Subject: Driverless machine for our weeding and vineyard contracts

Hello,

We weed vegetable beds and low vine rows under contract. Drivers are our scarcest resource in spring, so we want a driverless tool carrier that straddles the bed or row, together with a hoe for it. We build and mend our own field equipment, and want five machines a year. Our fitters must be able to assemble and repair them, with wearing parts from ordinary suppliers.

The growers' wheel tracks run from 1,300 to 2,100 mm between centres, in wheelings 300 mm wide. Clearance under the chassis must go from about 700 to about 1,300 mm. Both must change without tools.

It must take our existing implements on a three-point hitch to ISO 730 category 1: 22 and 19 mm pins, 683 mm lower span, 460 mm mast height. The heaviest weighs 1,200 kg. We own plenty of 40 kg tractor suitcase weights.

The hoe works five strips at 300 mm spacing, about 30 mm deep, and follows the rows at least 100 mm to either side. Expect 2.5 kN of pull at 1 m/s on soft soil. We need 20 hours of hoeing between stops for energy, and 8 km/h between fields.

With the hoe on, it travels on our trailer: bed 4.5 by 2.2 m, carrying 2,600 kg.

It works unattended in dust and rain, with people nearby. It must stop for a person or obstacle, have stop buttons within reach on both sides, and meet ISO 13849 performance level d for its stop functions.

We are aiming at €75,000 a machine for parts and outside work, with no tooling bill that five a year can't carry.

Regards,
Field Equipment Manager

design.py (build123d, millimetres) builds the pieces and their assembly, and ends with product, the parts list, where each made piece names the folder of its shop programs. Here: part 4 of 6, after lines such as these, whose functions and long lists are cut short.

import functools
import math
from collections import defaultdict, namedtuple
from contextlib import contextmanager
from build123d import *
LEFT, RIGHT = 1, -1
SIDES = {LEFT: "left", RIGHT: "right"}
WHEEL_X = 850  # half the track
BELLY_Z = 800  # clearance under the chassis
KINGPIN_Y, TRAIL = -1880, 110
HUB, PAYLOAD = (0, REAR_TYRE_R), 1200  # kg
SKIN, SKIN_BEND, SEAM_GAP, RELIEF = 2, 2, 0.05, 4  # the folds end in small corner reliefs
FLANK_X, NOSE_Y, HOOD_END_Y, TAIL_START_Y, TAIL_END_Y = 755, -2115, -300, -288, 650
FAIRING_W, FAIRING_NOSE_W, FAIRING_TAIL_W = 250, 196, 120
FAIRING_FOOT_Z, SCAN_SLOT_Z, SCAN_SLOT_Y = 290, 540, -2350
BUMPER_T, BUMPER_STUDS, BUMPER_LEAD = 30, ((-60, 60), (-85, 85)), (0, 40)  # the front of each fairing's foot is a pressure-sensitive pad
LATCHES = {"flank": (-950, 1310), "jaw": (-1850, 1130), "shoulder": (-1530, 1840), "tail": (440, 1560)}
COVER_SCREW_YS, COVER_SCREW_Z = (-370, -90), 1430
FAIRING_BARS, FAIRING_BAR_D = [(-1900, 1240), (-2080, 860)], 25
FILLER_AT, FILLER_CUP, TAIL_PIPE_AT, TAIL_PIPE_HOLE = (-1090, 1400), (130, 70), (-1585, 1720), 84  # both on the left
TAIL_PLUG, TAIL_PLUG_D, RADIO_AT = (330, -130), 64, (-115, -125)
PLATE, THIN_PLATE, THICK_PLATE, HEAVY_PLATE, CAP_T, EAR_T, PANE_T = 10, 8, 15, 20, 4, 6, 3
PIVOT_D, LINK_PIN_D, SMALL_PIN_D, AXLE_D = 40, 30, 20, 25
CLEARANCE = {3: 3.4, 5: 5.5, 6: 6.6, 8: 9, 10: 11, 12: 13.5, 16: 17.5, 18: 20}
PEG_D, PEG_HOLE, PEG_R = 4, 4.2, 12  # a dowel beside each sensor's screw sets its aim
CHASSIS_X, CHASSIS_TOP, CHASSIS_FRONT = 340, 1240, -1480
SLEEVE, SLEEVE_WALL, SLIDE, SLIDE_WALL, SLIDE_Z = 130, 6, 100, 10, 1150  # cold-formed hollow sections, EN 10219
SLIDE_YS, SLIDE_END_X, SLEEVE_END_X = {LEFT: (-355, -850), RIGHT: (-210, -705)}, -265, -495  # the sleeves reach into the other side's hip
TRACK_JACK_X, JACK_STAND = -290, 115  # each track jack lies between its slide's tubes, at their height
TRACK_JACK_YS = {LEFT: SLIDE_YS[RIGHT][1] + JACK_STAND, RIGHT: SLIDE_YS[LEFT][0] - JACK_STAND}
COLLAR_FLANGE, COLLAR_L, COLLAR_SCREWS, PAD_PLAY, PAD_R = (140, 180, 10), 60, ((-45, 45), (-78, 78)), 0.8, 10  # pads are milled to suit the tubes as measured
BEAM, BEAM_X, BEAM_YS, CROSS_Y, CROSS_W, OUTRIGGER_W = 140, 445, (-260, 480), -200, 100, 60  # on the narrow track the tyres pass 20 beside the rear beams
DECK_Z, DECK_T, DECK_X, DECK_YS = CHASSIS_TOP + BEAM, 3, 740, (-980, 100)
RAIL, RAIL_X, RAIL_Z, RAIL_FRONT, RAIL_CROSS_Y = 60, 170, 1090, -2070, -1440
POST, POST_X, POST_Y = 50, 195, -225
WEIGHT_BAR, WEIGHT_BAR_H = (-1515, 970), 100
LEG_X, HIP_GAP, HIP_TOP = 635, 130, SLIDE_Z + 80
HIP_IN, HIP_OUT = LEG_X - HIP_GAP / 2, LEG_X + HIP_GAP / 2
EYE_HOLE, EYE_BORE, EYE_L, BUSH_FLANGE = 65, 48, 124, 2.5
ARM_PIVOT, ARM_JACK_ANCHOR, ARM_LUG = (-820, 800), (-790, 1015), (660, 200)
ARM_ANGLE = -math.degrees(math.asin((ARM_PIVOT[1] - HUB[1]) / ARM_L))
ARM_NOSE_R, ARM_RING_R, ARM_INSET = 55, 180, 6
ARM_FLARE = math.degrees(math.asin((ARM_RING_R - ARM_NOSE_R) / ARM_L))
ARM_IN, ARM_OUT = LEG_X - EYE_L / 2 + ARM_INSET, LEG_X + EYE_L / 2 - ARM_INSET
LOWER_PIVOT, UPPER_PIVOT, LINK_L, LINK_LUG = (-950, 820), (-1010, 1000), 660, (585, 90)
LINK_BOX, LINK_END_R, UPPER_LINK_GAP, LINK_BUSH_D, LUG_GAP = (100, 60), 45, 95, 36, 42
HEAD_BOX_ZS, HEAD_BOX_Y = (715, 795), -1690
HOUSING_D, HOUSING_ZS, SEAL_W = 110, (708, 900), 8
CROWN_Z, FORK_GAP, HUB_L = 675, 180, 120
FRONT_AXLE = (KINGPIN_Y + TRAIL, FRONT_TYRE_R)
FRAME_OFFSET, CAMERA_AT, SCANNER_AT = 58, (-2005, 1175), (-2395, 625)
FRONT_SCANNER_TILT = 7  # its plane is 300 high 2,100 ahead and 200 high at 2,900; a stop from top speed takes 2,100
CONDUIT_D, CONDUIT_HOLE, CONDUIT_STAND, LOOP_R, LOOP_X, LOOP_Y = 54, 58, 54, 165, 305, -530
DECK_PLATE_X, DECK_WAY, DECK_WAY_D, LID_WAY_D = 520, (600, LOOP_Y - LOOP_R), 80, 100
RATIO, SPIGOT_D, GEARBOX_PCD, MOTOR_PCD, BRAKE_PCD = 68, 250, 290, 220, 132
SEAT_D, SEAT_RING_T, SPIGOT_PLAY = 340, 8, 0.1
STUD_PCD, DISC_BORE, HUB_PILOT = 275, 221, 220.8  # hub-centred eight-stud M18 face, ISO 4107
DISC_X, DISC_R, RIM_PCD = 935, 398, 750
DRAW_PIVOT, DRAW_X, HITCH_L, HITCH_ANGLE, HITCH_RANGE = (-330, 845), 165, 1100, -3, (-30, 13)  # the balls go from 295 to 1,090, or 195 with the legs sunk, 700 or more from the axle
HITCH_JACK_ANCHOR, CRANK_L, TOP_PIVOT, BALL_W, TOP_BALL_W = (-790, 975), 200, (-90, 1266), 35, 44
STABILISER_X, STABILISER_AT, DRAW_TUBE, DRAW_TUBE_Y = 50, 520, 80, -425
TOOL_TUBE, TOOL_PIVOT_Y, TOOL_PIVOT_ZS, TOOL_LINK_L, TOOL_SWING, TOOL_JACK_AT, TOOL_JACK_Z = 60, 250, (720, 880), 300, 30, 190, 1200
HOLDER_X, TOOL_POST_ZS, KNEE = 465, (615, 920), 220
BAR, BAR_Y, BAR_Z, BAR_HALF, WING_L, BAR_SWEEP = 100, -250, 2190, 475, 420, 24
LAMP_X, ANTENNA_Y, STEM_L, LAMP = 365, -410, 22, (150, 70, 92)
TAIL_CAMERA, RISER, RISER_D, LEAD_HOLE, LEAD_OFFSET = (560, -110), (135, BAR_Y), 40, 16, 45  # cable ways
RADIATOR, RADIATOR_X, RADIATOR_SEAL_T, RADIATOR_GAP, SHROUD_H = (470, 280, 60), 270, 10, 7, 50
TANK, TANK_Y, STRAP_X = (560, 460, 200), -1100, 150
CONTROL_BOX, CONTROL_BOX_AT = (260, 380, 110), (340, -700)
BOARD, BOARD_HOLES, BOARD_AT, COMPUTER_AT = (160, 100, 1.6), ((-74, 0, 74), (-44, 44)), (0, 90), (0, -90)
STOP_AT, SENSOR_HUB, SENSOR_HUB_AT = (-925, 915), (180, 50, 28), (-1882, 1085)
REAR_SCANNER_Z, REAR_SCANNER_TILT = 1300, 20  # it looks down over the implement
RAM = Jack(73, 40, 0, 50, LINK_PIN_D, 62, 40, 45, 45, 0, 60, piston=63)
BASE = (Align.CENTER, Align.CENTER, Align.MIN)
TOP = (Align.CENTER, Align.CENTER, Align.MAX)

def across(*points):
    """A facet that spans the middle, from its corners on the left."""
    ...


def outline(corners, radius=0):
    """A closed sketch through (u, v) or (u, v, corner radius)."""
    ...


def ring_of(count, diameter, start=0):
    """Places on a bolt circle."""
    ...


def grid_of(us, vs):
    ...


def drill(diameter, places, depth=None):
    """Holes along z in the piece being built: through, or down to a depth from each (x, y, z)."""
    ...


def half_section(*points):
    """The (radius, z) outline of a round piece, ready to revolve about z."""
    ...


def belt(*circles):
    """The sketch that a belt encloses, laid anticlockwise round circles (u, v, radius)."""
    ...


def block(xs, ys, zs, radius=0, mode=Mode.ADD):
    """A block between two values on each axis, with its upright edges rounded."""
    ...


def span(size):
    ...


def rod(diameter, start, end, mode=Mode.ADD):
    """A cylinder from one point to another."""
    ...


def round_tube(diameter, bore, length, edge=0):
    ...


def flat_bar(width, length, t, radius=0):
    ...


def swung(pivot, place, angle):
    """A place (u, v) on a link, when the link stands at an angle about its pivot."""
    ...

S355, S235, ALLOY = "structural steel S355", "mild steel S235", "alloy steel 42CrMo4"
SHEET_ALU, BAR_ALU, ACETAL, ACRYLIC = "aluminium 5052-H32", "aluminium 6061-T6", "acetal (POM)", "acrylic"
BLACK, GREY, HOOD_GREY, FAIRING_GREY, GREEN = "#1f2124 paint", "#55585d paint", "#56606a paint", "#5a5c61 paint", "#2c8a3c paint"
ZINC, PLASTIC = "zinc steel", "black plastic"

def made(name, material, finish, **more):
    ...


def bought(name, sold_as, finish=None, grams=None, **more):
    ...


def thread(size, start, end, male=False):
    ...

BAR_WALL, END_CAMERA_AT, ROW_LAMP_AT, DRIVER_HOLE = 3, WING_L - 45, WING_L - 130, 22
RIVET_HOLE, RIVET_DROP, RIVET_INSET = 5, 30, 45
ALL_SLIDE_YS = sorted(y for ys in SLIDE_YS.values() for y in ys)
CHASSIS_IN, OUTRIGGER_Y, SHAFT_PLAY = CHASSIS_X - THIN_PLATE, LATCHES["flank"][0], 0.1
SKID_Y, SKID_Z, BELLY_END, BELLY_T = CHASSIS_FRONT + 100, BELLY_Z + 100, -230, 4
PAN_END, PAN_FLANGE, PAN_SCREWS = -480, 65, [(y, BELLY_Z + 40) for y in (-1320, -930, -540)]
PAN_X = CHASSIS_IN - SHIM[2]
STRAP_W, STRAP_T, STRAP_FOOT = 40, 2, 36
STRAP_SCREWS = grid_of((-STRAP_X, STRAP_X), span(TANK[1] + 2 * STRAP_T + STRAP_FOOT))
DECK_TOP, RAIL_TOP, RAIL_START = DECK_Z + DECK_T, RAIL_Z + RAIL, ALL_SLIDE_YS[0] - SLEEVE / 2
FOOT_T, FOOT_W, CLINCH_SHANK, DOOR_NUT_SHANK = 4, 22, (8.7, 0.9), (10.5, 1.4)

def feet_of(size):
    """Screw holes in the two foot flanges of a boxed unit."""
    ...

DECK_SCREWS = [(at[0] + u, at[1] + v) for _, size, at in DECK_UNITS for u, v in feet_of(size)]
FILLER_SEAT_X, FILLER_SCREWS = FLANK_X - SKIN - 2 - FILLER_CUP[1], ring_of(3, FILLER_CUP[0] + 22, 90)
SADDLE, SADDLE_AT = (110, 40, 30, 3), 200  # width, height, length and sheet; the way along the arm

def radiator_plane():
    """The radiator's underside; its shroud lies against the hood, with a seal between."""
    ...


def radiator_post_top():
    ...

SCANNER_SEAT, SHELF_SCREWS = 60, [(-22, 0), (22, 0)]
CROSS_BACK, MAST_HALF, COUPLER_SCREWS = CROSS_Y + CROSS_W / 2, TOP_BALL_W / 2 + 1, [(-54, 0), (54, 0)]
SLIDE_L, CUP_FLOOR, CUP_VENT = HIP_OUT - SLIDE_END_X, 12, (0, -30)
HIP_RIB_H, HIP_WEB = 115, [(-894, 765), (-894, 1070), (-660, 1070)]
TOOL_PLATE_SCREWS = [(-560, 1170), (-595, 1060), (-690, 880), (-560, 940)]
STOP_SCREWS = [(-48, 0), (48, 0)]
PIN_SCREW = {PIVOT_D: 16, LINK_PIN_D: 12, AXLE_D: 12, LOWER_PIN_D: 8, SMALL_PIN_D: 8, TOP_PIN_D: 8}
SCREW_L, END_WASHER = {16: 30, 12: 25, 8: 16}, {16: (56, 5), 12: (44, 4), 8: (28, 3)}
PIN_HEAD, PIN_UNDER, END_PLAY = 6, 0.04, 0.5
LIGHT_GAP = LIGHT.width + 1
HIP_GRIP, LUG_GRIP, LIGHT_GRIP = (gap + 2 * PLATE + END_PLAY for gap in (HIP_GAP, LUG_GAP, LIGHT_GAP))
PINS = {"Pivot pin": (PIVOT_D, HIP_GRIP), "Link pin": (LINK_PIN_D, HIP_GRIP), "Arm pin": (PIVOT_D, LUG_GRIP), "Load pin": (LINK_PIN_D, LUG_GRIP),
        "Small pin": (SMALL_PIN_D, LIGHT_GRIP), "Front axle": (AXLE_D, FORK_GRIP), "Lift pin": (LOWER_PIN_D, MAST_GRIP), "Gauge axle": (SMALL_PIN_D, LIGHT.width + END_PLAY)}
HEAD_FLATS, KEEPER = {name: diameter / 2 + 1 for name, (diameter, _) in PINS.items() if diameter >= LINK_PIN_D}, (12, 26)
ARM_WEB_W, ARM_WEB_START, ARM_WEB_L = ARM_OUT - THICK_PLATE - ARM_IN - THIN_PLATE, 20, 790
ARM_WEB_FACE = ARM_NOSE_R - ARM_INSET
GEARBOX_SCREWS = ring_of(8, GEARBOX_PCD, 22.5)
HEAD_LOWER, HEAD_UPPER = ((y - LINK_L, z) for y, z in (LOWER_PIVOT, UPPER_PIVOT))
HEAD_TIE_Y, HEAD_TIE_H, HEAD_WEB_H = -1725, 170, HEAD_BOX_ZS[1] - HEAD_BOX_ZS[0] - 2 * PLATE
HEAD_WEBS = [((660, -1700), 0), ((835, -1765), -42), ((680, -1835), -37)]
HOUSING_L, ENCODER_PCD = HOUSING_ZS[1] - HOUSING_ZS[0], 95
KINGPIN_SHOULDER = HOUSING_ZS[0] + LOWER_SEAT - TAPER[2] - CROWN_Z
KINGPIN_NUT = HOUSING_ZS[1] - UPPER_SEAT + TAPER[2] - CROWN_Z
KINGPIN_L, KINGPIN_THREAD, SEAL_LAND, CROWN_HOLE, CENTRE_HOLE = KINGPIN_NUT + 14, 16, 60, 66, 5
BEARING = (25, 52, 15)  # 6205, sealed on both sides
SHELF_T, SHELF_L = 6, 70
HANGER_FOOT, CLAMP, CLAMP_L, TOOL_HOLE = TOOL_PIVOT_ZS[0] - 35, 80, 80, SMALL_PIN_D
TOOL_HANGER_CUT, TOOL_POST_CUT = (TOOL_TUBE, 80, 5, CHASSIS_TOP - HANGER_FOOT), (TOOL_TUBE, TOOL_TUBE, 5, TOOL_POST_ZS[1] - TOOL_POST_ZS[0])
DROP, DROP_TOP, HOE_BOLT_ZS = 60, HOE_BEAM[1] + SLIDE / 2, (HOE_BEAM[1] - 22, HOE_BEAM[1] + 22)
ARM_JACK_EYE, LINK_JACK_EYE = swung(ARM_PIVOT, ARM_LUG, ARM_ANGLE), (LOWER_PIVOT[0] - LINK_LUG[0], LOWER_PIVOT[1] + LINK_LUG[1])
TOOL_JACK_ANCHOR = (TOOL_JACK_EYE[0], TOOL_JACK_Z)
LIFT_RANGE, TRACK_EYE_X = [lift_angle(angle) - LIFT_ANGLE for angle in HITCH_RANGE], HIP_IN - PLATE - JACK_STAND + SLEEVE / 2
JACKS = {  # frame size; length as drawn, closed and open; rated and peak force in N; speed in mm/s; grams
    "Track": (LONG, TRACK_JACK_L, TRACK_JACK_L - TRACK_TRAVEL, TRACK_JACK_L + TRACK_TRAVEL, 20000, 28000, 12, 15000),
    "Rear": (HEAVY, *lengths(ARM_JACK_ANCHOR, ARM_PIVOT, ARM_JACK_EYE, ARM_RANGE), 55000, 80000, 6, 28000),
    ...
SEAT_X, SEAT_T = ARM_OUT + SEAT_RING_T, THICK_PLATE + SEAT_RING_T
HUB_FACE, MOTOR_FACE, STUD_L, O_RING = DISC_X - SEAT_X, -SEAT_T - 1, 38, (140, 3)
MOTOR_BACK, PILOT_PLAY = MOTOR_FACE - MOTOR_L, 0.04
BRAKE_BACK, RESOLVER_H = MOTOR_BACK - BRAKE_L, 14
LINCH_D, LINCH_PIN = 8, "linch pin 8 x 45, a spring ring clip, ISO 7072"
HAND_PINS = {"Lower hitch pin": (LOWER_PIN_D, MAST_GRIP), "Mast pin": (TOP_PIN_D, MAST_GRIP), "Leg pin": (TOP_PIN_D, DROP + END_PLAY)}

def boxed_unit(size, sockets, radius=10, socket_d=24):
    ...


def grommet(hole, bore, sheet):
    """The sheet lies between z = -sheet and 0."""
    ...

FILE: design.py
@bought("Lid grommet", "cable grommet for a 100 hole in 8 mm plate", "black rubber", material="rubber EPDM")
def make_lid_grommet():
    return grommet(LID_WAY_D, LID_WAY_D - 10, THIN_PLATE)


@bought("Conduit grommet", "split grommet that grips corrugated conduit NW 48, for a 58 hole in 4 mm sheet", "black rubber", material="rubber EPDM")
def make_conduit_grommet():
    return grommet(CONDUIT_HOLE, CONDUIT_D, CAP_T)


@bought("Bar grommet", "cable grommet for a 40 hole in 3 mm sheet", "black rubber", material="rubber EPDM")
def make_bar_grommet():
    return grommet(RISER_D, 32, BAR_WALL)


@bought("Blind grommet", "blind grommet for a 22 hole in 3 mm sheet", "#4b535b rubber", material="rubber EPDM")
def make_blind_grommet():
    return grommet(DRIVER_HOLE, 0, BAR_WALL)


@bought("Tail plug", "flush blanking plug for a 64 hole in 2 mm sheet", "#aeb4ba rubber", material="rubber EPDM")
def make_tail_plug():
    return grommet(TAIL_PLUG_D, 0, SKIN)


@bought("Blind rivet", "dome head blind rivet 5 x 8, ISO 15977", "aluminium", material=SHEET_ALU)
def make_blind_rivet():
    with BuildPart() as rivet:
        revolve(half_section((0, -8), (RIVET_HOLE / 2, -8), (RIVET_HOLE / 2, 0), (4.8, 0), (3.5, 1.2), (0, 1.6)), Axis.Z)
    return rivet.part


BOX_WALL, BOSS_H, LID_SCREWS = 3, 12, grid_of(span(CONTROL_BOX[0] - 20), span(CONTROL_BOX[1] - 20))
COMPUTER, COMPUTER_SCREWS = (150, 130, 55), grid_of((-85, 85), (-45, 45))
BOARD_SCREWS = [(BOARD_AT[0] + u, BOARD_AT[1] + v) for u, v in grid_of(*BOARD_HOLES)]
COMPUTER_BOSSES = [(COMPUTER_AT[0] + u, COMPUTER_AT[1] + v) for u, v in COMPUTER_SCREWS]
GLAND_CABLES = {"work": 6, "beacon": 6, "green": 5, "contactor": 6, "left brake": 6, "right brake": 6,
                "controller": 6, "jack hub": 7, "battery": 7, "engine": 9, "right sensors": 9, "engine run": 6,
                "antenna": 5, "stereo camera": 6, "right camera": 6, "left camera": 6, "tail camera": 6, "left sensors": 9, "supply": 10, "safety": 9,
                "right inverter": 6, "left inverter": 6, "modem": 5}
GLANDS = dict(zip(GLAND_CABLES, [(x, CONTROL_BOX[1] / 2, z) for z in (42, 67, 92) for x in range(-75, 76, 30)]
                  + [(x, CONTROL_BOX[1] / 2, z) for x, z in ((-100, 42), (-100, 67), (-100, 92), (100, 92), (100, 67))]))
ENCLOSURE = "die-cast enclosure 260 x 380 x 115, IP66, with gasket, vent and a split cable entry frame"


@bought("Control box", ENCLOSURE, "#9a9ea3 paint", 3200, material="aluminium A380",
        threads=[*(thread(5, (u, v, CONTROL_BOX[2]), (u, v, CONTROL_BOX[2] - 14)) for u, v in LID_SCREWS),
                 *(thread(3, (u, v, BOSS_H), (u, v, BOSS_H - 8)) for u, v in BOARD_SCREWS), *(thread(5, (u, v, BOSS_H), (u, v, BOSS_H - 10)) for u, v in COMPUTER_BOSSES)])
def make_control_box():
    w, l, h = CONTROL_BOX
    with BuildPart() as box:
        add(boxed_unit(CONTROL_BOX, 0))
        block(span(w - 2 * BOX_WALL), span(l - 2 * BOX_WALL), (BOX_WALL, h), 7, Mode.SUBTRACT)
        for places, diameter, height, size, depth in ((LID_SCREWS, 17, h, 5, 14), (BOARD_SCREWS, 7, BOSS_H, 3, 8), (COMPUTER_BOSSES, 12, BOSS_H, 5, 10)):
            for u, v in places:
                rod(diameter, (u, v, 1), (u, v, height))
            drill(size, [(u, v, height) for u, v in places], depth)
        block((-115, 115), (l / 2, l / 2 + 16), (26, h - 4))  # the entry frame
        for name, (x, y, z) in GLANDS.items():
            rod(GLAND_CABLES[name], (x, y - 10, z), (x, y + 16, z), Mode.SUBTRACT)
    return box.part


@bought("Control box lid", ENCLOSURE, "#9a9ea3 paint", 900, material="aluminium A380")
def make_control_box_lid():
    with BuildPart() as lid:
        add(flat_bar(*CONTROL_BOX[:2], 4, 10))
        drill(CLEARANCE[5], LID_SCREWS)
    return lid.part


@bought("Navigation computer", "fanless computer 24 V 35 W with RTK receiver, inertial unit, modem, Ethernet switch and CAN", "aluminium", 1400)
def make_navigation_computer():
    with BuildPart() as computer:
        block((-95, 95), span(COMPUTER[1]), (0, FOOT_T), 5)
        block(span(COMPUTER[0]), span(COMPUTER[1]), (0, COMPUTER[2]), 5)
        drill(CLEARANCE[5], COMPUTER_SCREWS)
    return computer.part


@made("Safety board", "FR4", "green plastic")
def make_safety_board():
    with BuildPart() as board:
        add(flat_bar(*BOARD, 3))
        drill(3.2, grid_of(*BOARD_HOLES))
    return board.part


# ---------------------------------------------------------------- bought: lamps and sensors

LAMP_THREADS = [thread(8, (side * LAMP[0] / 2, 0, 0), (side * (LAMP[0] / 2 - 14), 0, 0)) for side in SIDES]
LAMP_SOCKET = (0, LAMP[1] / 2 + 12, -20)
ROW_SCANNER, WORK_LAMP = "solid-state laser scanner for row following, 24 V 8 W", "LED work lamp 24 V 36 W"


def lamp_case():
    """Looks toward -y, and tilts about x."""
    with BuildPart() as case:
        extrude(Plane.XZ * outline(across((LAMP[0] / 2, -LAMP[2] / 2), (LAMP[0] / 2, LAMP[2] / 2)), 10), LAMP[1] / 2, both=True)
        block(span(LAMP[0] - 26), (-LAMP[1], 4 - LAMP[1] / 2), span(LAMP[2] - 26), mode=Mode.SUBTRACT)
        rod(14, LAMP_SOCKET, (0, 0, LAMP_SOCKET[2]))
        for hole in LAMP_THREADS:
            rod(8, hole["from"], hole["to"], Mode.SUBTRACT)
    return case.part


def lamp_pane():
    with BuildPart() as pane:
        block(span(LAMP[0] - 26), (1 - LAMP[1] / 2, 4 - LAMP[1] / 2), span(LAMP[2] - 26))
    return pane.part


@bought("Row scanner", ROW_SCANNER, PLASTIC, 800, threads=LAMP_THREADS)
def make_row_scanner():
    return lamp_case()


@bought("Row scanner window", ROW_SCANNER, "#a9aaa4 plastic", 40)
def make_row_scanner_window():
    return lamp_pane()


@bought("Work lamp", WORK_LAMP, PLASTIC, 650, threads=LAMP_THREADS)
def make_work_lamp():
    return lamp_case()


@bought("Work lamp lens", WORK_LAMP, "#c9ccd2 plastic", 40)
def make_work_lamp_lens():
    with BuildPart() as lens:
        add(lamp_pane())
        with BuildSketch(Plane.XZ.offset(LAMP[1] / 2 - 1)):  # an optic over each diode
            with GridLocations(20, 21, 6, 3):
                Circle(8)
        extrude(amount=-1.5, mode=Mode.SUBTRACT)
    return lens.part


BASE_THREAD = [thread(8, (0, 0, 0), (0, 0, 16))]
SHELF_THREADS = [thread(5, (x, 0, 0), (x, 0, 10)) for x in (-22, 22)]


def peg(x, y):
    rod(PEG_D, (x, y, 0), (x, y, -3))


@bought("Beacon", "amber LED beacon 24 V 12 W", "#f08a1c plastic", 450, threads=BASE_THREAD)
def make_beacon():
    with BuildPart() as beacon:
        extrude(outline(across((108, -40), (108, 40)), 38), 75)
        fillet(beacon.edges().group_by(Axis.Z)[-1], 20)
        drill(8, [(0, 0, 16)], 16)
    return beacon.part


@bought("Green lamp", "green LED status lamp 24 V 5 W", "#35d98a plastic", 150, threads=BASE_THREAD)
def make_green_lamp():
    with BuildPart() as lamp:
        extrude(belt((-70, 0, 20), (70, 0, 20)), 22)
        drill(8, [(0, 0, 16)], 16)
    return lamp.part


@bought("End camera", "wide-angle camera 24 V 3 W, IP67", PLASTIC, 350, threads=BASE_THREAD)
def make_end_camera():
    with BuildPart() as camera:
        block((-32, 32), (-32, 32), (0, 105), 12)
        rod(52, (0, 0, 72), (0, -48, 72))
        drill(8, [(0, 0, 16)], 16)
        peg(0, -2 * PEG_R)
    return camera.part


@bought("Tail camera", "pan and tilt camera 24 V 6 W, IP67", PLASTIC, 900, threads=BASE_THREAD)
def make_tail_camera():
    with BuildPart() as camera:
        revolve(half_section((0, 0), (68, 0), (68, 22), (28, 55), (22, 130), (30, 140), (30, 175), (18, 185), (0, 185)), Axis.Z)
        drill(8, [(0, 0, 16)], 16)
        peg(0, -2 * PEG_R)
    return camera.part


@bought("Antenna", "GNSS RTK antenna, 5/8-11 UNC mount with an M16 adapter", "white plastic", 550, threads=[thread(16, (0, 0, 0), (0, 0, 24))])
def make_antenna():
    with BuildPart() as antenna:
        revolve(half_section((0, 0), (34, 0), (26, 62), (92, 78), (92, 88), (60, 108, 60), (0, 114)), Axis.Z)
        drill(16, [(0, 0, 24)], 24)
    return antenna.part


@bought("Radio antenna", "stub antenna 869 MHz for the radio stop, self-adhesive foot", PLASTIC, 120)
def make_radio_antenna():
    with BuildPart() as antenna:
        revolve(half_section((0, 0), (28, 0), (28, 6), (16, 40), (9, 46), (9, 150), (17, 156), (17, 170, 5), (0, 170)), Axis.Z)
    return antenna.part


@bought("Whip antenna", "cellular whip antenna, self-adhesive foot", PLASTIC, 50)
def make_whip_antenna():
    with BuildPart() as antenna:
        revolve(half_section((0, 0), (16, 0), (16, 6), (7, 22), (3, 26), (3, 90), (0, 90)), Axis.Z)
    return antenna.part


@bought("Bar pad", "self-adhesive rubber pad 75 x 20 x 3", "black rubber", material="rubber EPDM")
def make_bar_pad():
    return flat_bar(75, 20, 3, 6)


@bought("Stereo camera", "stereo camera 24 V 7 W, IP67", "#23253a plastic", 900, threads=[thread(16, (0, 0, 0), (0, 0, 24))])
def make_stereo_camera():
    with BuildPart() as camera:
        rod(50, (0, 0, 0), (0, 0, 30))
        block((-115, 115), (-35, 35), (30, 115), 14)
        for x in (-70, 70):
            rod(50, (x, 0, 72), (x, -45, 72))
        drill(16, [(0, 0, 24)], 24)
        peg(0, 1.5 * PEG_R)
    return camera.part


@bought("Depth camera", "3D camera 24 V 6 W", PLASTIC, 400, threads=SHELF_THREADS)
def make_depth_camera():
    with BuildPart() as camera:
        block((-45, 45), (-22, 22), (0, 45), 10)
        for x in (-22, 22):
            rod(20, (x, 0, 25), (x, -26, 25))
        drill(5, [(x, 0, 10) for x in (-22, 22)], 10)
    return camera.part


@bought("Safety scanner", "safety laser scanner 24 V 4 W, 270 degrees, with two OSSD outputs", PLASTIC, 250, threads=SHELF_THREADS)
def make_safety_scanner():
    with BuildPart() as scanner:
        block((-30, 30), (-30, 30), (0, 48), 6)
        rod(54, (0, 0, 48), (0, 0, 82))
        drill(5, [(x, 0, 10) for x in (-22, 22)], 10)
    return scanner.part


BUMPER_STUD_L = 14


@bought("Bumper", "pressure-sensitive safety bumper 196 x 246 x 30, ISO 13856-3, 8.2 kilohm, on a back plate with four M6 studs", "#5a5c61 rubber", 900,
        threads=[thread(6, (u, v, -BUMPER_STUD_L), (u, v, 0), True) for u, v in grid_of(*BUMPER_STUDS)])
def make_bumper():
    """Its back lies at z = 0. It stops the robot at what lies under the scanner's plane."""
    with BuildPart() as bumper:
        block(span(FAIRING_NOSE_W), span(SCAN_SLOT_Z - FAIRING_FOOT_Z - 4), (0, BUMPER_T), 4)
        fillet(bumper.edges().group_by(Axis.Z)[-1], 3)
        for diameter, at in ((LEAD_HOLE - 2, BUMPER_LEAD), *((6, at) for at in grid_of(*BUMPER_STUDS))):
            rod(diameter, (*at, 0), (*at, -BUMPER_STUD_L))
    return bumper.part


STOP_BUTTON = "emergency stop button, two normally closed contacts, mushroom head 60, in its box"


@bought("Stop box", STOP_BUTTON, PLASTIC, 220)
def make_stop_box():
    with BuildPart() as box:
        block((-58, 58), (-14, 14), (0, FOOT_T), 8)
        block((-36, 36), (-36, 36), (0, 52), 8)
        drill(CLEARANCE[6], STOP_SCREWS)
    return box.part


@bought("Stop button", STOP_BUTTON, "#a82a2a plastic", 50)
def make_stop_button():
    with BuildPart() as button:
        revolve(half_section((0, 52), (14, 52), (14, 68), (30, 70), (30, 84, 8), (0, 90)), Axis.Z)
    return button.part


# ---------------------------------------------------------------- bought: fasteners

HEX = {5: (8, 3.5), 6: (10, 4), 8: (13, 5.3), 10: (16, 6.4), 12: (18, 7.5), 16: (24, 10), 18: (27, 15)}
LOCK_NUT_H, WASHER_T, PAD_WASHER_T = {5: 6.2, 6: 7, 8: 9.2, 12: 14.4, 16: 19.6}, 2, 2.5
WELD_NUT, JAM_NUT_H, WEDGE_WASHER_T = {10: (17, 8), 12: (19, 9.5)}, 6, 2.5


def hexagon(size, height):
    with BuildSketch() as flats:
        RegularPolygon(HEX[size][0] / 2, 6, major_radius=False)
    extrude(flats.sketch, height)


def screw(standard, size, length):
    with BuildPart() as part:
        Cylinder(size / 2, length, align=TOP)
        if standard == "ISO4017":
            hexagon(size, HEX[size][1])
        elif standard == "ISO4762":
            Cylinder({3: 5.5, 5: 8.5, 6: 10, 8: 13, 10: 16, 12: 18}[size] / 2, size, align=BASE)
        else:
            r, h = {5: (4.75, 2.75), 6: (5.25, 3.3), 8: (7, 4.4)}[size]
            revolve(half_section((0, 0), (r, 0), (r, 0.25 * h), (0.75 * r, 0.75 * h), (0.4 * r, h), (0, h)), Axis.Z)
        if standard != "ISO4017":
            top = part.part.bounding_box().max.Z
            with BuildSketch(Plane.XY.offset(top)):
                RegularPolygon(0.32 * size, 6, major_radius=False)
            extrude(amount=-top / 2, mode=Mode.SUBTRACT)
    return part.part


def nut(size, height):
    with BuildPart() as part:
        hexagon(size, height)
        Hole(size / 2)
    return part.part


FASTENERS = {}


def locked(screw_name):
    """Screws in tapped holes are set with thread lock; the others have a lock nut, jam nut or wedge washer, or hold the board."""
    return screw_name if screw_name in ("Bolt M6x35", "Bolt M8x25", "Bolt M12x35", "Bolt M12x40", "Bolt M12x180", "Bolt M16x90", "Button screw M5x20", "Cap screw M3x8") else f"{screw_name}, thread lock"


def weld_nut(size):
    with BuildPart() as part:
        add(flat_bar(WELD_NUT[size][0], *WELD_NUT[size]))
        Hole(size / 2)
    return part.part


def clinch_nut(size, body, shank):
    with BuildPart() as part:
        Cylinder(body[0] / 2, body[1], align=BASE)
        Cylinder(shank[0] / 2, shank[1], align=TOP)
        Hole(size / 2)
    return part.part


WHEEL_NUT_H, DOWEL_L = 24, STEM_L + 6


def wheel_nut():
    with BuildPart() as part:
        hexagon(18, WHEEL_NUT_H)
        Cylinder(20, 7, align=BASE)
        Hole(9)
    return part.part


def dowel():
    with BuildPart() as part:
        Cylinder(PEG_D / 2, DOWEL_L, align=BASE)
    return part.part


def fastener(name, sold_as, shape, **more):
    bought(name, sold_as, **more)
    FASTENERS[name] = functools.cache(shape)


for kind, standard, sizes in (("Bolt", "ISO4017", [(6, 35), (8, 12), (8, 16), (8, 20), (8, 25), (10, 20), (10, 30), (10, 40), (12, 25), (12, 30), (12, 35), (12, 40), (12, 80), (12, 180),
                                                    (16, 25), (16, 30), (16, 90)]),
                              ("Cap screw", "ISO4762", [(3, 8), (5, 12), (6, 12), (6, 55), (8, 12), (10, 140), (12, 45)]),
                              ("Button screw", "ISO7380", [(5, 20), (8, 12), (8, 16), (8, 20)])):
    for d, length in sizes:
        fastener(locked(f"{kind} M{d}x{length}"), f"{standard} M{d}x{length}", functools.partial(screw, standard, d, length))
for d, height in LOCK_NUT_H.items():
    fastener(f"Lock nut M{d}", f"ISO7040 M{d}", functools.partial(nut, d, height))
for d, (_, height) in WELD_NUT.items():
    fastener(f"Weld nut M{d}", f"square weld nut DIN 928, M{d}", functools.partial(weld_nut, d), finish=BLACK, material=S235, threads=[thread(d, (0, 0, 0), (0, 0, height))])
fastener("Clinch nut", "CLINCH M6", functools.partial(clinch_nut, 6, (11, 4), CLINCH_SHANK))
fastener("Door nut", "self-clinching nut M8 for 2 mm sheet", functools.partial(clinch_nut, 8, (12.7, 5.5), DOOR_NUT_SHANK), finish=ZINC, material=S235,
         threads=[thread(8, (0, 0, -DOOR_NUT_SHANK[1]), (0, 0, 5.5))])
fastener("Jam nut", "ISO4035 M12", functools.partial(nut, 12, JAM_NUT_H))
fastener("Wedge washer", "wedge lock washer pair, size 8, stainless", functools.partial(round_tube, 13.5, 8.7, WEDGE_WASHER_T), finish="steel", material="stainless steel 316")
fastener("Collar washer", "large washer ISO 7093, size 8", functools.partial(round_tube, 24, CLEARANCE[8], WASHER_T), finish=ZINC, material=S235)
fastener("Pad washer", "large washer ISO 7093, size 10", functools.partial(round_tube, 30, CLEARANCE[10], PAD_WASHER_T), finish=ZINC, material=S235)
for d, (outside, t) in END_WASHER.items():
    fastener(f"End washer M{d}", f"large washer ISO 7094, size {d}", functools.partial(round_tube, outside, CLEARANCE[d], t), finish=ZINC, material=S235)
fastener("Wheel nut", "flat-collar wheel nut M18 x 1.5 with a captive 40 thrust washer, DIN 74361 H", wheel_nut, finish=ZINC, grams=110, threads=[thread(18, (0, 0, 0), (0, 0, WHEEL_NUT_H))])
fastener("Dowel", f"ISO2338 {PEG_D}x{DOWEL_L}", dowel)


# ---------------------------------------------------------------- putting it together

X, Y, Z = Vector(1, 0, 0), Vector(0, 1, 0), Vector(0, 0, 1)
PLACES, BODIES = defaultdict(list), defaultdict(list, chassis=[])
JOINS, JOINTS, LOOPS, STOPS, COUPLES, DRIVES, ORDER = ([] for _ in range(7))
BENCHES = [ORDER]
NEAR, FAR = 100, 3000  # how far a piece travels on its way in


def facing(origin, z_dir=Z, x_dir=None):
    return Plane(origin, z_dir=z_dir, x_dir=x_dir).location


def heading(angle):
    """A direction in the side view."""
    return Vector(0, *swung((0, 0), (1, 0), angle))


def upright(side, x, t, at=(0, 0), angle=0):
    """The place of a piece drawn in the side view, between x and x + t from the middle."""
    return facing((x if side == LEFT else -x - t, *at), X, heading(angle))


def place(name, body, *locations):
    """Adds copies of a piece to a body, and gives their names."""
    names = [f"{name}-{len(PLACES[name]) + k + 1}" for k in range(len(locations))]
    PLACES[name] += locations
    BODIES[body] += names
    return names


def step(copies, way, travel=FAR):
    """One step of the order: these copies come in from that way, or along a list of moves."""
    route = {"path": way} if isinstance(way, list) else {"from": [round(v, 4) for v in Vector(way).normalized()], "travel": travel}
    BENCHES[-1].append({"put": copies, **(route if BENCHES[-1] else {})})
    return copies[0]


def fit(name, body, location, way=Z, travel=FAR, **joined):
    """Places one copy, brings it in, and joins it: weld=[...], press=[...], glue=[...]."""
    copy = step(place(name, body, location), way, travel)
    JOINS.extend([copy, other, kind] for kind, others in joined.items() for other in others)
    return copy


def fasten(name, body, seat, points=((0, 0),), room=50):
    """Screws or nuts at points of a seat, coming in along its z."""
    length = name.partition("x")[2]
    return step(place(locked(name) if length else name, body, *(seat * Pos(*point) for point in points)), Plane(seat).z_dir, int(length or 20) + room)


def go_on(count, *moves):
    """The last steps' ways go on round a corner, by these moves."""
    for entry in BENCHES[-1][-count:]:
        entry["path"] = [list(move) for move in (Vector(entry.pop("from")) * entry.pop("travel"), *moves)]


@contextmanager
def aside(group, way):
    """What is built on a bench of its own, and then brought in."""
    BENCHES.append([])
    yield
    steps = BENCHES.pop()
    BENCHES[-1].append({"group": group, "steps": steps})
    step([f"@{group}"], way)


def keep(body, diameter, end, way, room=30):
    """The washer and screw on a pin's end."""
    size = PIN_SCREW[diameter]
    fit(f"End washer M{size}", body, facing(end, way), way, room)
    fasten(f"Bolt M{size}x{SCREW_L[size]}", body, facing(Vector(end) + way * END_WASHER[size][1], way), room=room)


def pin_seat(name, middle, way):
    """Where a pin's head bears; its flat looks down."""
    grip = PINS[name][1] + (END_PLAY if name == "Front axle" else -END_PLAY)
    return facing(Vector(middle) + way * grip / 2, -way, -Z if name in HEAD_FLATS else None)


def pin(name, body, middle, way, room=30):
    """A headed pin, with its head toward that way."""
    (diameter, length), seat = PINS[name], pin_seat(name, middle, way)
    fit(name, body, seat, way, length + room - 10)
    keep(body, diameter, seat.position - way * (length + END_PLAY * (name == "Front axle")), -way, room)


def weld_keeper(body, seat, flat, plate):
    fit("Keeper", body, seat * Pos(flat + END_PLAY + KEEPER[0] / 2, 0, -EAR_T), -Plane(seat).z_dir, NEAR, weld=[plate])


def keeper(name, body, middle, way, plate):
    weld_keeper(body, pin_seat(name, middle, way), HEAD_FLATS[name], plate)


def hitch_keeper(name, body, head, way, plate):
    weld_keeper(body, facing(head, -way, Z), HAND_PINS[name][0] / 2 + 1, plate)


def hitch_pin(name, body, head, way):
    """Pushed in by hand from that way, and kept by a linch pin from above."""
    seat = facing(head, -way, Z)
    copy = fit(name, body, seat, way, NEAR)
    hole = seat * Pos(0, 0, HAND_PINS[name][1] + LINCH_D / 2)
    clip = fit("Linch pin", body, hole, Z, NEAR / 2, clamp=[copy])
    fit("Linch ring", body, hole, -way, 15, clamp=[clip])
    go_on(1, Z * NEAR)


def bolted(size, length, body, head, way, grip):
    """A bolt with its head toward that way, and a lock nut behind the grip."""
    fasten(f"Bolt M{size}x{length}", body, facing(head, way), room=10)
    fasten(f"Lock nut M{size}", body, facing(Vector(head) - way * grip, -way), room=10)


def hinge(name, on, moves, at, axis=X, **more):
    JOINTS.append({"name": name, "type": "hinge", "on": on, "moves": moves, "at": list(at), "axis": list(axis), **more})


def loop(first, second, at):
    LOOPS.append({"between": [first, second], "at": list(at), "axis": list(X)})


def jack(kind, name, base, tip, motor_way, way, on, moves, swings=True):
    """A jack between two eyes, as the driven slide of that name. One that swings has bodies of its own, and closes a loop."""
    _, drawn, closed, opened, rated, peak, speed, _ = JACKS[kind]
    along = (Vector(tip) - Vector(base)).normalized()
    eye_axis = Vector(motor_way).cross(along).normalized()
    fixed, moving = (f"{name} barrel", f"{name} rod") if swings else (on, moves)
    parts = place(f"{kind} jack barrel", fixed, facing(base, along, eye_axis)) + place(f"{kind} jack rod", moving, facing(tip, along, eye_axis))
    step(parts, way)
    travel = [round(closed - drawn, 2), round(opened - drawn, 2)]
    if swings:
        hinge(f"{name} swing", on, fixed, base)
        loop(moving, moves, tip)
    JOINTS.append({"name": name, "type": "slide", "on": fixed, "moves": moving, "at": list(tip), "axis": list(along), "range": travel})
    STOPS.extend({"joint": name, "at": end, "between": parts} for end in travel)
    DRIVES.append({"joint": name, "by": parts, "rated": rated, "peak": peak, "speed": speed, "brake": True})


def lugs(name, body, middle, pin_way, x_dir, way, base, gap=LIGHT_GAP, thickness=PLATE):
    """Two ears, welded on either side of a jack's eye."""
    return [fit(name, body, facing(Vector(middle) + pin_way * offset, pin_way, x_dir), way, weld=base) for offset in (gap / 2, -gap / 2 - thickness)]


def bushes(body, eye, middle, ends=(LEFT, RIGHT)):
    for end in ends:
        fit("Pivot bush", body, facing(Vector(middle) + X * end * EYE_L / 2, X * end), X * end, press=[eye])


def fasten_collar(body, collar):
    flange = collar * Pos(0, 0, -COLLAR_FLANGE[2]) * Rot(180, 0, 0)
    fasten("Collar washer", body, flange, grid_of(*COLLAR_SCREWS))
    fasten("Bolt M8x20", body, flange * Pos(0, 0, WASHER_T), grid_of(*COLLAR_SCREWS))


def fixed_nuts(name, body, seat, points, plate, join="weld"):
    nuts = place(name, body, *(seat * Pos(*point) for point in points))
    step(nuts, Plane(seat).z_dir, NEAR)
    JOINS.extend([nut, plate, join] for nut in nuts)


def crush_tubes(name, body, tube, xs, front):
    """Welded through a hollow section, so that its bolts can be tightened."""
    for copy in place(name, body, *(facing((x, front, z), Y) for x, z in grid_of(xs, HOE_BOLT_ZS))):
        JOINS.append([step([copy], Y, NEAR), tube, "weld"])


def fit_conduit_plate(body, foot, up, out, base):
    seat = facing(foot + up * CONDUIT_STAND, out, up.cross(out))
    fit("Conduit plate", body, seat, up, weld=[base])
    fit("Conduit grommet", body, seat * Pos(0, 0, CAP_T), out, NEAR / 2)


def weld_chassis():
    body, beam_z, half = "chassis", CHASSIS_TOP + BEAM / 2, FLANK_X - SKIN - THIN_PLATE
    plates = [fit("Side plate", body, upright(RIGHT, CHASSIS_IN, THIN_PLATE))]
    sleeves = {y: fit("Sleeve", body, facing((side * SLEEVE_END_X, y, SLIDE_Z), X * side, Y), X, weld=plates) for side in SIDES for y in SLIDE_YS[side]}
    cross = fit("Rail cross", body, facing((-CHASSIS_IN, RAIL_CROSS_Y, RAIL_Z - RAIL / 2), X, Y), X, weld=plates)
    draw = fit("Draw tube", body, facing((-CHASSIS_IN, DRAW_TUBE_Y, DRAW_PIVOT[1]), X, Y), X, weld=plates)
    weights = fit("Weight bar", body, facing((0, WEIGHT_BAR[0] - HEAVY_PLATE / 2, WEIGHT_BAR[1]), Y, X), X, weld=plates)
    plates.append(fit("Side plate", body, upright(LEFT, CHASSIS_IN, THIN_PLATE), X, weld=[*sleeves.values(), cross, draw, weights]))
    for side in SIDES:
        base = Vector(side * TRACK_JACK_X, TRACK_JACK_YS[side], SLIDE_Z)
        lugs("Sleeve lug", body, base, -Z, -X * side, Z, [sleeves[base.Y - side * JACK_STAND]])
        for x, width in ((DRAW_X, BALL_W), (STABILISER_X, TOP_BALL_W)):
            lugs("Draw lug", body, (side * x, *DRAW_PIVOT), X, -Z, Y, [draw], width + 2, THICK_PLATE)
        anchor = fit("Anchor plate", body, upright(side, LUG_GAP / 2, PLATE), -Z, weld=[sleeves[y] for y in ALL_SLIDE_YS[:2]])
    keeper("Arm pin", body, (0, *HITCH_JACK_ANCHOR), -X, anchor)
    beam = fit("Cross beam", body, facing((BEAM / 2 - BEAM_X, CROSS_Y, beam_z), X, Y), weld=plates)
    outrigger = fit("Outrigger", body, facing((-half, OUTRIGGER_Y, beam_z), X, Y), weld=plates)
    fit("Filler bracket", body, upright(LEFT, FILLER_SEAT_X - THIN_PLATE, THIN_PLATE), -Y, weld=[outrigger])
    beams, rails, towers = {}, {}, {}
    for side in SIDES:
        fit("Outrigger cap", body, facing((side * half, OUTRIGGER_Y, beam_z), X * side, Y), X * side, weld=[outrigger])
        rails[side] = fit("Engine rail", body, facing((side * RAIL_X, RAIL_FRONT, RAIL_Z + RAIL / 2), Y, -X), -Y, weld=[cross, sleeves[ALL_SLIDE_YS[0]]])
        beams[side] = fit("Rear beam", body, facing((side * BEAM_X, BEAM_YS[0], beam_z), Y, -X), X * side, weld=[beam])
        caps = [fit("Beam cap", body, facing((side * BEAM_X, y, beam_z), way, X), way, NEAR, weld=[beams[side]]) for y, way in zip(BEAM_YS, (-Y, Y))]
        fit("Scanner bracket", body, scanner_shelf(side), Y, weld=caps[1:])
        hanger = fit("Tool hanger", body, Pos(side * HOLDER_X, TOOL_PIVOT_Y, HANGER_FOOT), Y, weld=[beams[side]])
        knee = facing((side * HOLDER_X, TOOL_PIVOT_Y - TOOL_HANGER_CUT[1] / 2, CHASSIS_TOP - KNEE), Z - Y, Y + Z)
        fit("Hanger brace", body, knee, X * side, weld=[hanger, beams[side]])
        lugs("Beam lug", body, (side * HOLDER_X, *TOOL_JACK_ANCHOR), X, -Y, Y, [beams[side]])
        fit("Tail bracket", body, facing((side * (FLANK_X - SKIN), LATCHES["tail"][0], DECK_Z), Z, X * side), weld=[beams[side]])
        towers[side] = fit("Tower plate", body, upright(side, MAST_HALF, PLATE), weld=[beam])
        post = fit("Bar post", body, Pos(side * POST_X, POST_Y, DECK_Z), weld=[beam])
        fit("Post cap", body, Pos(side * POST_X, POST_Y, BAR_Z - PLATE), weld=[post])
    hitch_keeper("Mast pin", body, (MAST_HALF + PLATE, *TOP_PIVOT), X, towers[LEFT])
    fit("Conduit tray", body, Location(), weld=plates)
    with aside("deck", Z):
        deck = fit("Deck", body, Pos(0, 0, DECK_Z))
        fixed_nuts("Clinch nut", body, facing((0, 0, DECK_Z), -Z, X), [(x, -y) for x, y in DECK_SCREWS], deck, "press")
        for side in SIDES:
            fit_conduit_plate(body, Vector(side * DECK_PLATE_X, DECK_WAY[1], DECK_Z), -Z, X * side, deck)
            fit("Deck grommet", body, Pos(side * DECK_WAY[0], DECK_WAY[1], DECK_TOP))
    JOINS.extend([deck, other, "weld"] for other in (beam, outrigger, *plates, *beams.values()))
    for side, y in grid_of(SIDES, COVER_SCREW_YS):
        fit("Cover bracket", body, facing((side * (FLANK_X - SKIN), y, DECK_TOP), Z, X * side), weld=[deck])
    for side in SIDES:
        post = fit("Radiator post", body, facing((side * RADIATOR_X, OUTRIGGER_Y, DECK_TOP), Z, Y), weld=[deck])
        fit("Post cap", body, facing((side * RADIATOR_X, *tuple(radiator_post_top())[1:]), radiator_plane().z_dir, X), weld=[post])
    for side, latch in grid_of(SIDES, ("shoulder", "jaw")):
        fit(f"{SIDES[side].title()} {latch} stay", body, Location(), weld=[rails[side]])


def tilted_shelf(at):
    return facing(at, heading(90 - REAR_SCANNER_TILT), heading(-REAR_SCANNER_TILT))


def scanner_shelf(side):
    return tilted_shelf((side * BEAM_X, BEAM_YS[1] + CAP_T, REAR_SCANNER_Z))

def fit_slide(side):
    word, out, jack_y = SIDES[side], X * side, TRACK_JACK_YS[side]
    body, base, eye = f"{word} slide", Vector(side * TRACK_JACK_X, jack_y, SLIDE_Z), Vector(side * TRACK_EYE_X, jack_y, SLIDE_Z)
    collars = [facing((side * CHASSIS_X, y, SLIDE_Z), -out, Y) for y in SLIDE_YS[side]]
    with aside(body, out):
        inner = fit(f"{word.title()} hip plate", body, upright(side, HIP_IN - PLATE, PLATE))
        fit("Jack boss", body, facing((side * HIP_IN, *ARM_JACK_ANCHOR), out), out, weld=[inner])
        ends = [facing((side * SLIDE_END_X, y, SLIDE_Z), out, Y) for y in SLIDE_YS[side]]
        tubes = [fit("Slide tube", body, end, -out, weld=[inner]) for end in ends]
        for end, tube in zip(ends, tubes):
            fit("Slide plug", body, end, -out, weld=[tube])
        web = fit("Hip web", body, facing((side * LEG_X, 0, 0), Z, Y), out, weld=[inner])
        rib = fit("Hip rib", body, facing((side * LEG_X, jack_y - THIN_PLATE / 2, HIP_TOP - THIN_PLATE - HIP_RIB_H / 2), Y, X), out, weld=[inner])
        with aside(f"{word} outer hip", out):
            outer = fit("Outer hip plate", body, upright(side, HIP_OUT, PLATE))
            fit("Jack boss", body, facing((side * HIP_OUT, *ARM_JACK_ANCHOR), -out), -out, weld=[outer])
        JOINS.extend([outer, other, "weld"] for other in (*tubes, web, rib))
        lid = fit("Hip lid", body, facing((side * LEG_X, sum(SLIDE_YS[side]) / 2, HIP_TOP - THIN_PLATE), Z, out), weld=[inner, outer, rib])
        fit_conduit_plate(body, Vector(side * HIP_IN, LOOP_Y + LOOP_R, HIP_TOP), Z, out, lid)
        fit("Lid grommet", body, Pos(side * LEG_X, LOOP_Y, HIP_TOP))
        for name, at in (("Pivot pin", ARM_PIVOT), ("Pivot pin", ARM_JACK_ANCHOR), ("Pivot pin", LOWER_PIVOT), ("Link pin", UPPER_PIVOT)):
            keeper(name, body, (side * LEG_X, *at), out, outer)
        lugs("Sleeve lug", body, eye, Z, Y * side, -out, [inner])
        for collar, end in zip(collars, ends):
            fit("Slide collar", "chassis", collar, -out)
            fit("Slide cup", body, end, -out)
            floor = end * Pos(0, 0, -CUP_FLOOR) * Rot(180, 0, 0)
            fasten("End washer M12", body, floor)
            fasten("Bolt M12x30", body, floor * Pos(0, 0, END_WASHER[12][1]))
        jack("Track", f"{word} track", base, eye, -Z, -out, "chassis", body, swings=False)
        pin("Small pin", body, eye, Z)
    for collar in collars:
        fasten_collar("chassis", collar)
    fit("Small pin", "chassis", pin_seat("Small pin", base, Z), Z, 1.6 * NEAR)
    go_on(1, -out * 12 * NEAR)  # between the tray and the deck
    keep("chassis", SMALL_PIN_D, base - Z * (LIGHT_GRIP + END_PLAY) / 2, -Z, room=20)
    go_on(2, -out * 1.5 * NEAR, -Z * 7 * NEAR)  # out through the side plate's window


def fit_rear_leg(side):
    word, out = SIDES[side], X * side
    slide, arm, wheel, rotor = (f"{word} {part}" for part in ("slide", "rear arm", "rear wheel", "rotor"))
    pivot, anchor, eye, hub = (Vector(side * LEG_X, *at) for at in (ARM_PIVOT, ARM_JACK_ANCHOR, ARM_JACK_EYE, HUB))
    drive = facing((side * SEAT_X, *HUB), out, heading(ARM_ANGLE) * side)
    inboard = Rot(0, 180, 0)
    with aside(arm, eye - anchor):
        outer = fit("Outer arm plate", arm, upright(side, ARM_OUT - THICK_PLATE, THICK_PLATE, ARM_PIVOT, ARM_ANGLE))
        fit("Gearbox seat", arm, drive * Pos(0, 0, -SEAT_RING_T), out, weld=[outer])
        tube = fit("Pivot eye", arm, facing(pivot - X * EYE_L / 2, X), -out, weld=[outer])
        webs = []
        for up in (1, -1):
            angle = ARM_ANGLE + up * ARM_FLARE
            middle = swung(ARM_PIVOT, (ARM_WEB_START + ARM_WEB_L / 2, up * (ARM_WEB_FACE - PLATE)), angle)
            webs.append(fit("Arm web", arm, facing((side * (ARM_IN + THIN_PLATE + ARM_WEB_W / 2), *middle), heading(angle + up * 90), heading(angle)), -out, weld=[outer]))
        inner = fit("Inner arm plate", arm, upright(side, ARM_IN, THIN_PLATE, ARM_PIVOT, ARM_ANGLE), -out, weld=[tube, *webs])
        ears = lugs("Arm lug", arm, eye, X, heading(ARM_ANGLE + ARM_FLARE), Z, webs[:1], LUG_GAP)
        keeper("Arm pin", arm, eye, out, ears[side == RIGHT])
        saddle = swung(ARM_PIVOT, (SADDLE_AT, ARM_NOSE_R), ARM_ANGLE + ARM_FLARE)
        fit("Cable saddle", arm, facing((side * LEG_X, *saddle), heading(ARM_ANGLE + ARM_FLARE + 90), X), weld=[inner, outer])
        bushes(arm, tube, pivot)
        gearbox = place("Gearbox case", arm, drive) + place("Gearbox hub", wheel, facing((side * SEAT_X, *HUB), out, Y)) + place("Gearbox sun", rotor, drive)
        step(gearbox, out)
        fasten("Cap screw M12x45", arm, drive * Pos(0, 0, -SEAT_T) * inboard, GEARBOX_SCREWS)
        fit("Motor seal", arm, drive * Pos(0, 0, MOTOR_FACE + 0.375 * O_RING[1]), -out)
        motor = place("Motor stator", arm, drive) + place("Motor rotor", rotor, drive)
        step(motor, -out)
        fasten("Cap screw M10x140", arm, drive * Pos(0, 0, MOTOR_BACK) * inboard, ring_of(4, MOTOR_PCD, 45))
        step(place("Brake body", arm, drive) + place("Brake disc", rotor, drive), -out)
        fasten("Cap screw M6x55", arm, drive * Pos(0, 0, BRAKE_BACK) * inboard, ring_of(3, BRAKE_PCD, 30))
        fit("Resolver", arm, drive, -out)
        fasten("Cap screw M5x12", arm, drive * Pos(0, 0, BRAKE_BACK - 4) * inboard, ring_of(2, 76))
        hinge(arm, slide, arm, pivot)
        jack("Rear", f"{word} rear height", eye, anchor, Z, Z, arm, slide)
        pin("Arm pin", arm, eye, out)
    for at in (pivot, anchor):
        pin("Pivot pin", slide, at, out)
    hinge(wheel, arm, wheel, hub + out * (WHEEL_X - LEG_X))
    hinge(rotor, arm, rotor, hub)
    COUPLES.append({"follows": rotor, "drive": wheel, "ratio": RATIO, "between": gearbox[:0:-1], "unit": True})
    DRIVES.append({"joint": wheel, "by": motor, "rated": 2000, "peak": 4400, "speed": 255, "brake": True})


def fit_front_leg(side):
    word, out = SIDES[side], X * side
    slide, lower, upper, head = (f"{word} {part}" for part in ("slide", "lower link", "upper link", "head"))
    lower_hip, upper_hip, lower_head, upper_head, eye = (Vector(side * LEG_X, *at) for at in (LOWER_PIVOT, UPPER_PIVOT, HEAD_LOWER, HEAD_UPPER, LINK_JACK_EYE))
    with aside(lower, -Y):
        box = fit("Link box", lower, facing(lower_head + Y * LINK_END_R, Y, -X))
        cheeks = [fit("Link cheek", lower, facing(lower_head + X * x, X, Y), X * x, weld=[box]) for x in (LINK_BOX[0] / 2, -LINK_BOX[0] / 2 - THIN_PLATE)]
        ears = lugs("Link lug", lower, eye, X, Y, Z, [box], LUG_GAP)
        keeper("Load pin", lower, eye, out, ears[side == RIGHT])
        eyes = [fit("Pivot eye", lower, facing(at - X * EYE_L / 2, X), X, weld=cheeks) for at in (lower_hip, lower_head)]
        for tube, at in zip(eyes, (lower_hip, lower_head)):
            bushes(lower, tube, at)
    pin("Pivot pin", slide, lower_hip, out)
    with aside(head, -Y):
        build_head(side)
    pin("Pivot pin", head, lower_head, out)
    jack("Front", f"{word} front height", upper_hip, eye, Z, Z - Y * 0.6, slide, lower)
    pin("Load pin", lower, eye, out)
    for end in SIDES:
        fit("Jack spacer", slide, facing(upper_hip + X * end * (RAM.width / 2 + 0.25), X * end), [[0, 0, 180], [0, -1500, 0]])
        with aside(f"{upper} {SIDES[end]} bar", Z - Y * 1.5):
            bar = fit("Upper link", upper, facing(upper_head + X * (end * (UPPER_LINK_GAP + THICK_PLATE) - THICK_PLATE) / 2, X, Y))
            for at in (upper_hip, upper_head):
                fit("Link bush", upper, facing(at + X * end * (UPPER_LINK_GAP / 2 + THICK_PLATE), X * end), X * end, press=[bar])
    fit("Link spacer", head, facing(upper_head - X * (UPPER_LINK_GAP - 1) / 2, X))
    pin("Link pin", slide, upper_hip, out)
    pin("Link pin", head, upper_head, out)
    hinge(lower, slide, lower, lower_hip)
    hinge(head, lower, head, lower_head)
    hinge(upper, slide, upper, upper_hip)
    loop(upper, head, upper_head)


def fit_on_shelf(sensor, body, seat):
    fit(sensor, body, seat, Plane(seat).z_dir)
    fasten("Cap screw M5x12", body, seat * Pos(0, 0, -SHELF_T) * Rot(180, 0, 0), SHELF_SCREWS)


def fit_rear_scanner(body, shelf):
    fit_on_shelf("Safety scanner", body, shelf * Pos(SCANNER_SEAT, 0, 0) * Rot(0, 0, 90))


def fit_stop(body, seat):
    step(place("Stop box", body, seat) + place("Stop button", body, seat), Plane(seat).z_dir)
    fasten("Cap screw M6x12", body, seat * Pos(0, 0, FOOT_T), STOP_SCREWS)


def build_head(side):
    word, out = SIDES[side], X * side
    head, fork, wheel = (f"{word} {part}" for part in ("head", "fork", "front wheel"))
    axis = Vector(side * WHEEL_X, KINGPIN_Y, 0)
    levels = [facing((0, 0, z + PLATE * (side == RIGHT)), Z * side, out) for z in (HEAD_BOX_ZS[0], HEAD_BOX_ZS[1] - PLATE)]
    floor = fit("Head plate", head, levels[0])
    webs = [fit("Head web", head, Pos(side * x, y, sum(HEAD_BOX_ZS) / 2) * Rot(0, 0, side * angle) * Rot(90, 0, 0) * Pos(0, 0, -THIN_PLATE / 2), weld=[floor])
            for (x, y), angle in HEAD_WEBS]
    housing = fit("Swivel housing", head, Pos(axis + Z * HOUSING_ZS[0]), weld=[floor])
    lid = fit("Head plate", head, levels[1], weld=[housing, *webs])
    cheeks = [fit("Head cheek", head, upright(side, x, PLATE), Y, weld=[floor, lid]) for x in (HIP_IN - PLATE, HIP_OUT)]
    for name, at in (("Pivot pin", HEAD_LOWER), ("Link pin", HEAD_UPPER)):
        keeper(name, head, (side * LEG_X, *at), out, cheeks[1])
    fit("Head tie", head, facing((side * LEG_X, HEAD_TIE_Y, HEAD_BOX_ZS[1] + HEAD_TIE_H / 2), -Y, X), weld=[lid, *cheeks])
    frame = fit("Sensor frame", head, upright(side, WHEEL_X + FRAME_OFFSET, PLATE), weld=[lid])
    for at in FAIRING_BARS:
        fit("Fairing bar", head, facing((side * WHEEL_X - FAIRING_W / 2 + SKIN, *at), X), out, weld=[frame])
    seats = {"Depth camera": facing((side * WHEEL_X, *CAMERA_AT), Z, X), "Safety scanner": facing((side * WHEEL_X, *SCANNER_AT), heading(FRONT_SCANNER_TILT - 90), X)}
    for seat in seats.values():
        fit("Sensor shelf", head, seat * Pos(0, 0, -SHELF_T), -out, weld=[frame])
    for sensor, seat in seats.items():
        fit_on_shelf(sensor, head, seat)
    for z, way in ((KINGPIN_SHOULDER, Z), (KINGPIN_NUT, -Z)):
        seat = facing(axis + Z * (CROWN_Z + z), way)
        step(place("Taper cup", head, seat) + place("Taper cone", fork, seat), -way, NEAR)
    fit("Swivel seal", head, Pos(axis + Z * HOUSING_ZS[0]), -Z, press=[housing])
    axle = Vector(side * WHEEL_X, *FRONT_AXLE)
    with aside(fork, -Z):
        crown = fit("Fork crown", fork, Pos(axis + Z * CROWN_Z))
        kingpin = fit("Kingpin", fork, Pos(axis + Z * CROWN_Z), weld=[crown])
        for x in (WHEEL_X + FORK_GAP / 2, WHEEL_X - FORK_GAP / 2 - PLATE):
            fit("Fork cheek", fork, upright(side, x, PLATE), -Z, weld=[crown])
        with aside(wheel, -Z):
            step(place("Front rim", wheel, facing(axle, X)) + place("Front tyre", wheel, facing(axle, X)), X)
            fit("Hub spacer", fork, facing(axle - X * (HUB_L / 2 - BEARING[2]), X), X)
            for end in SIDES:
                seat = facing(axle + X * end * (HUB_L / 2 - BEARING[2]), X * end)
                step(place("Wheel bearing outer", wheel, seat) + place("Wheel bearing inner", fork, seat), X * end)
                fit("Fork spacer", fork, seat * Pos(0, 0, BEARING[2]), X * end)
        pin("Front axle", fork, axle, out)
    fasten("Locknut", fork, Pos(axis + Z * (CROWN_Z + KINGPIN_NUT)))
    fit("Encoder magnet", fork, Pos(axis + Z * (CROWN_Z + KINGPIN_L)), Z, NEAR, glue=[kingpin])
    fit("Swivel encoder", head, Pos(axis + Z * HOUSING_ZS[1]), Z, NEAR)
    fasten("Cap screw M5x12", head, Pos(axis + Z * (HOUSING_ZS[1] + 4)), ring_of(3, ENCODER_PCD))
    seat = facing((side * (WHEEL_X + FRAME_OFFSET), *SENSOR_HUB_AT), -out, Z)
    fit("Sensor hub", head, seat, -out)
    fasten("Cap screw M6x12", head, seat * Pos(0, 0, FOOT_T), feet_of(SENSOR_HUB))
    hinge(f"{word} swivel", head, fork, axis + Z * CROWN_Z, Z)
    hinge(wheel, fork, wheel, axle)


def fit_rear_wheel(side):
    word, out = SIDES[side], X * side
    slide, wheel, centre = f"{word} slide", f"{word} rear wheel", Vector(side * WHEEL_X, *HUB)
    fit("Tool plate", slide, upright(side, HIP_OUT + PLATE, PLATE), out)
    fasten("Bolt M10x20", slide, facing((side * (HIP_OUT + 2 * PLATE), 0, 0), out, Y * side), [(side * y, z) for y, z in TOOL_PLATE_SCREWS])
    fit_stop(slide, facing((side * (HIP_OUT + PLATE), *STOP_AT), out, Y * side))
    face = facing((side * (DISC_X + PLATE), *HUB), out, Y)
    with aside(wheel, out):
        step(place("Rear rim", wheel, facing(centre, out, Y)) + place("Rear tyre", wheel, facing(centre, X, Y)), out)
        fit("Wheel disc", wheel, face * Pos(0, 0, -PLATE), out)
        fasten("Bolt M16x30", wheel, face, ring_of(8, RIM_PCD))
    fasten("Wheel nut", wheel, face, ring_of(8, STUD_PCD, 22.5))


def fit_tank():
    body, holes = "chassis", {side: [(side * y, z) for y, z in PAN_SCREWS] for side in SIDES}
    with aside("tank tray", -Z):
        pan = fit("Belly pan", body, Location())
        for side in SIDES:
            fixed_nuts("Weld nut M10", body, facing((side * (PAN_X - BELLY_T), 0, 0), -X * side, -Y * side), holes[-side], pan)
        fit("Fuel tank", body, Pos(0, TANK_Y, BELLY_Z + BELLY_T))
        for side in SIDES:
            fit("Tank strap", body, facing((side * STRAP_X, TANK_Y, BELLY_Z + BELLY_T), Z, Y))
        fasten("Bolt M8x25", body, facing((0, TANK_Y, BELLY_Z), -Z, X), STRAP_SCREWS)
        fasten("Lock nut M8", body, Pos(0, TANK_Y, BELLY_Z + BELLY_T + STRAP_T), STRAP_SCREWS)
    for side in SIDES:
        step(place("Pan shim", body, *(facing((side * PAN_X, *at), X * side, Y * side) for at in PAN_SCREWS)), -Z, NEAR)
        for name, t in (("Pad washer", 0), ("Bolt M10x30", PAD_WASHER_T)):
            fasten(name, body, facing((side * (CHASSIS_X + t), 0, 0), X * side, Y * side), holes[side])
    filler = facing((FILLER_SEAT_X, *FILLER_AT), X, Y)
    fit("Fuel filler", body, filler, X)
    fasten("Cap screw M6x12", body, filler * Pos(0, 0, FOOT_T), FILLER_SCREWS)
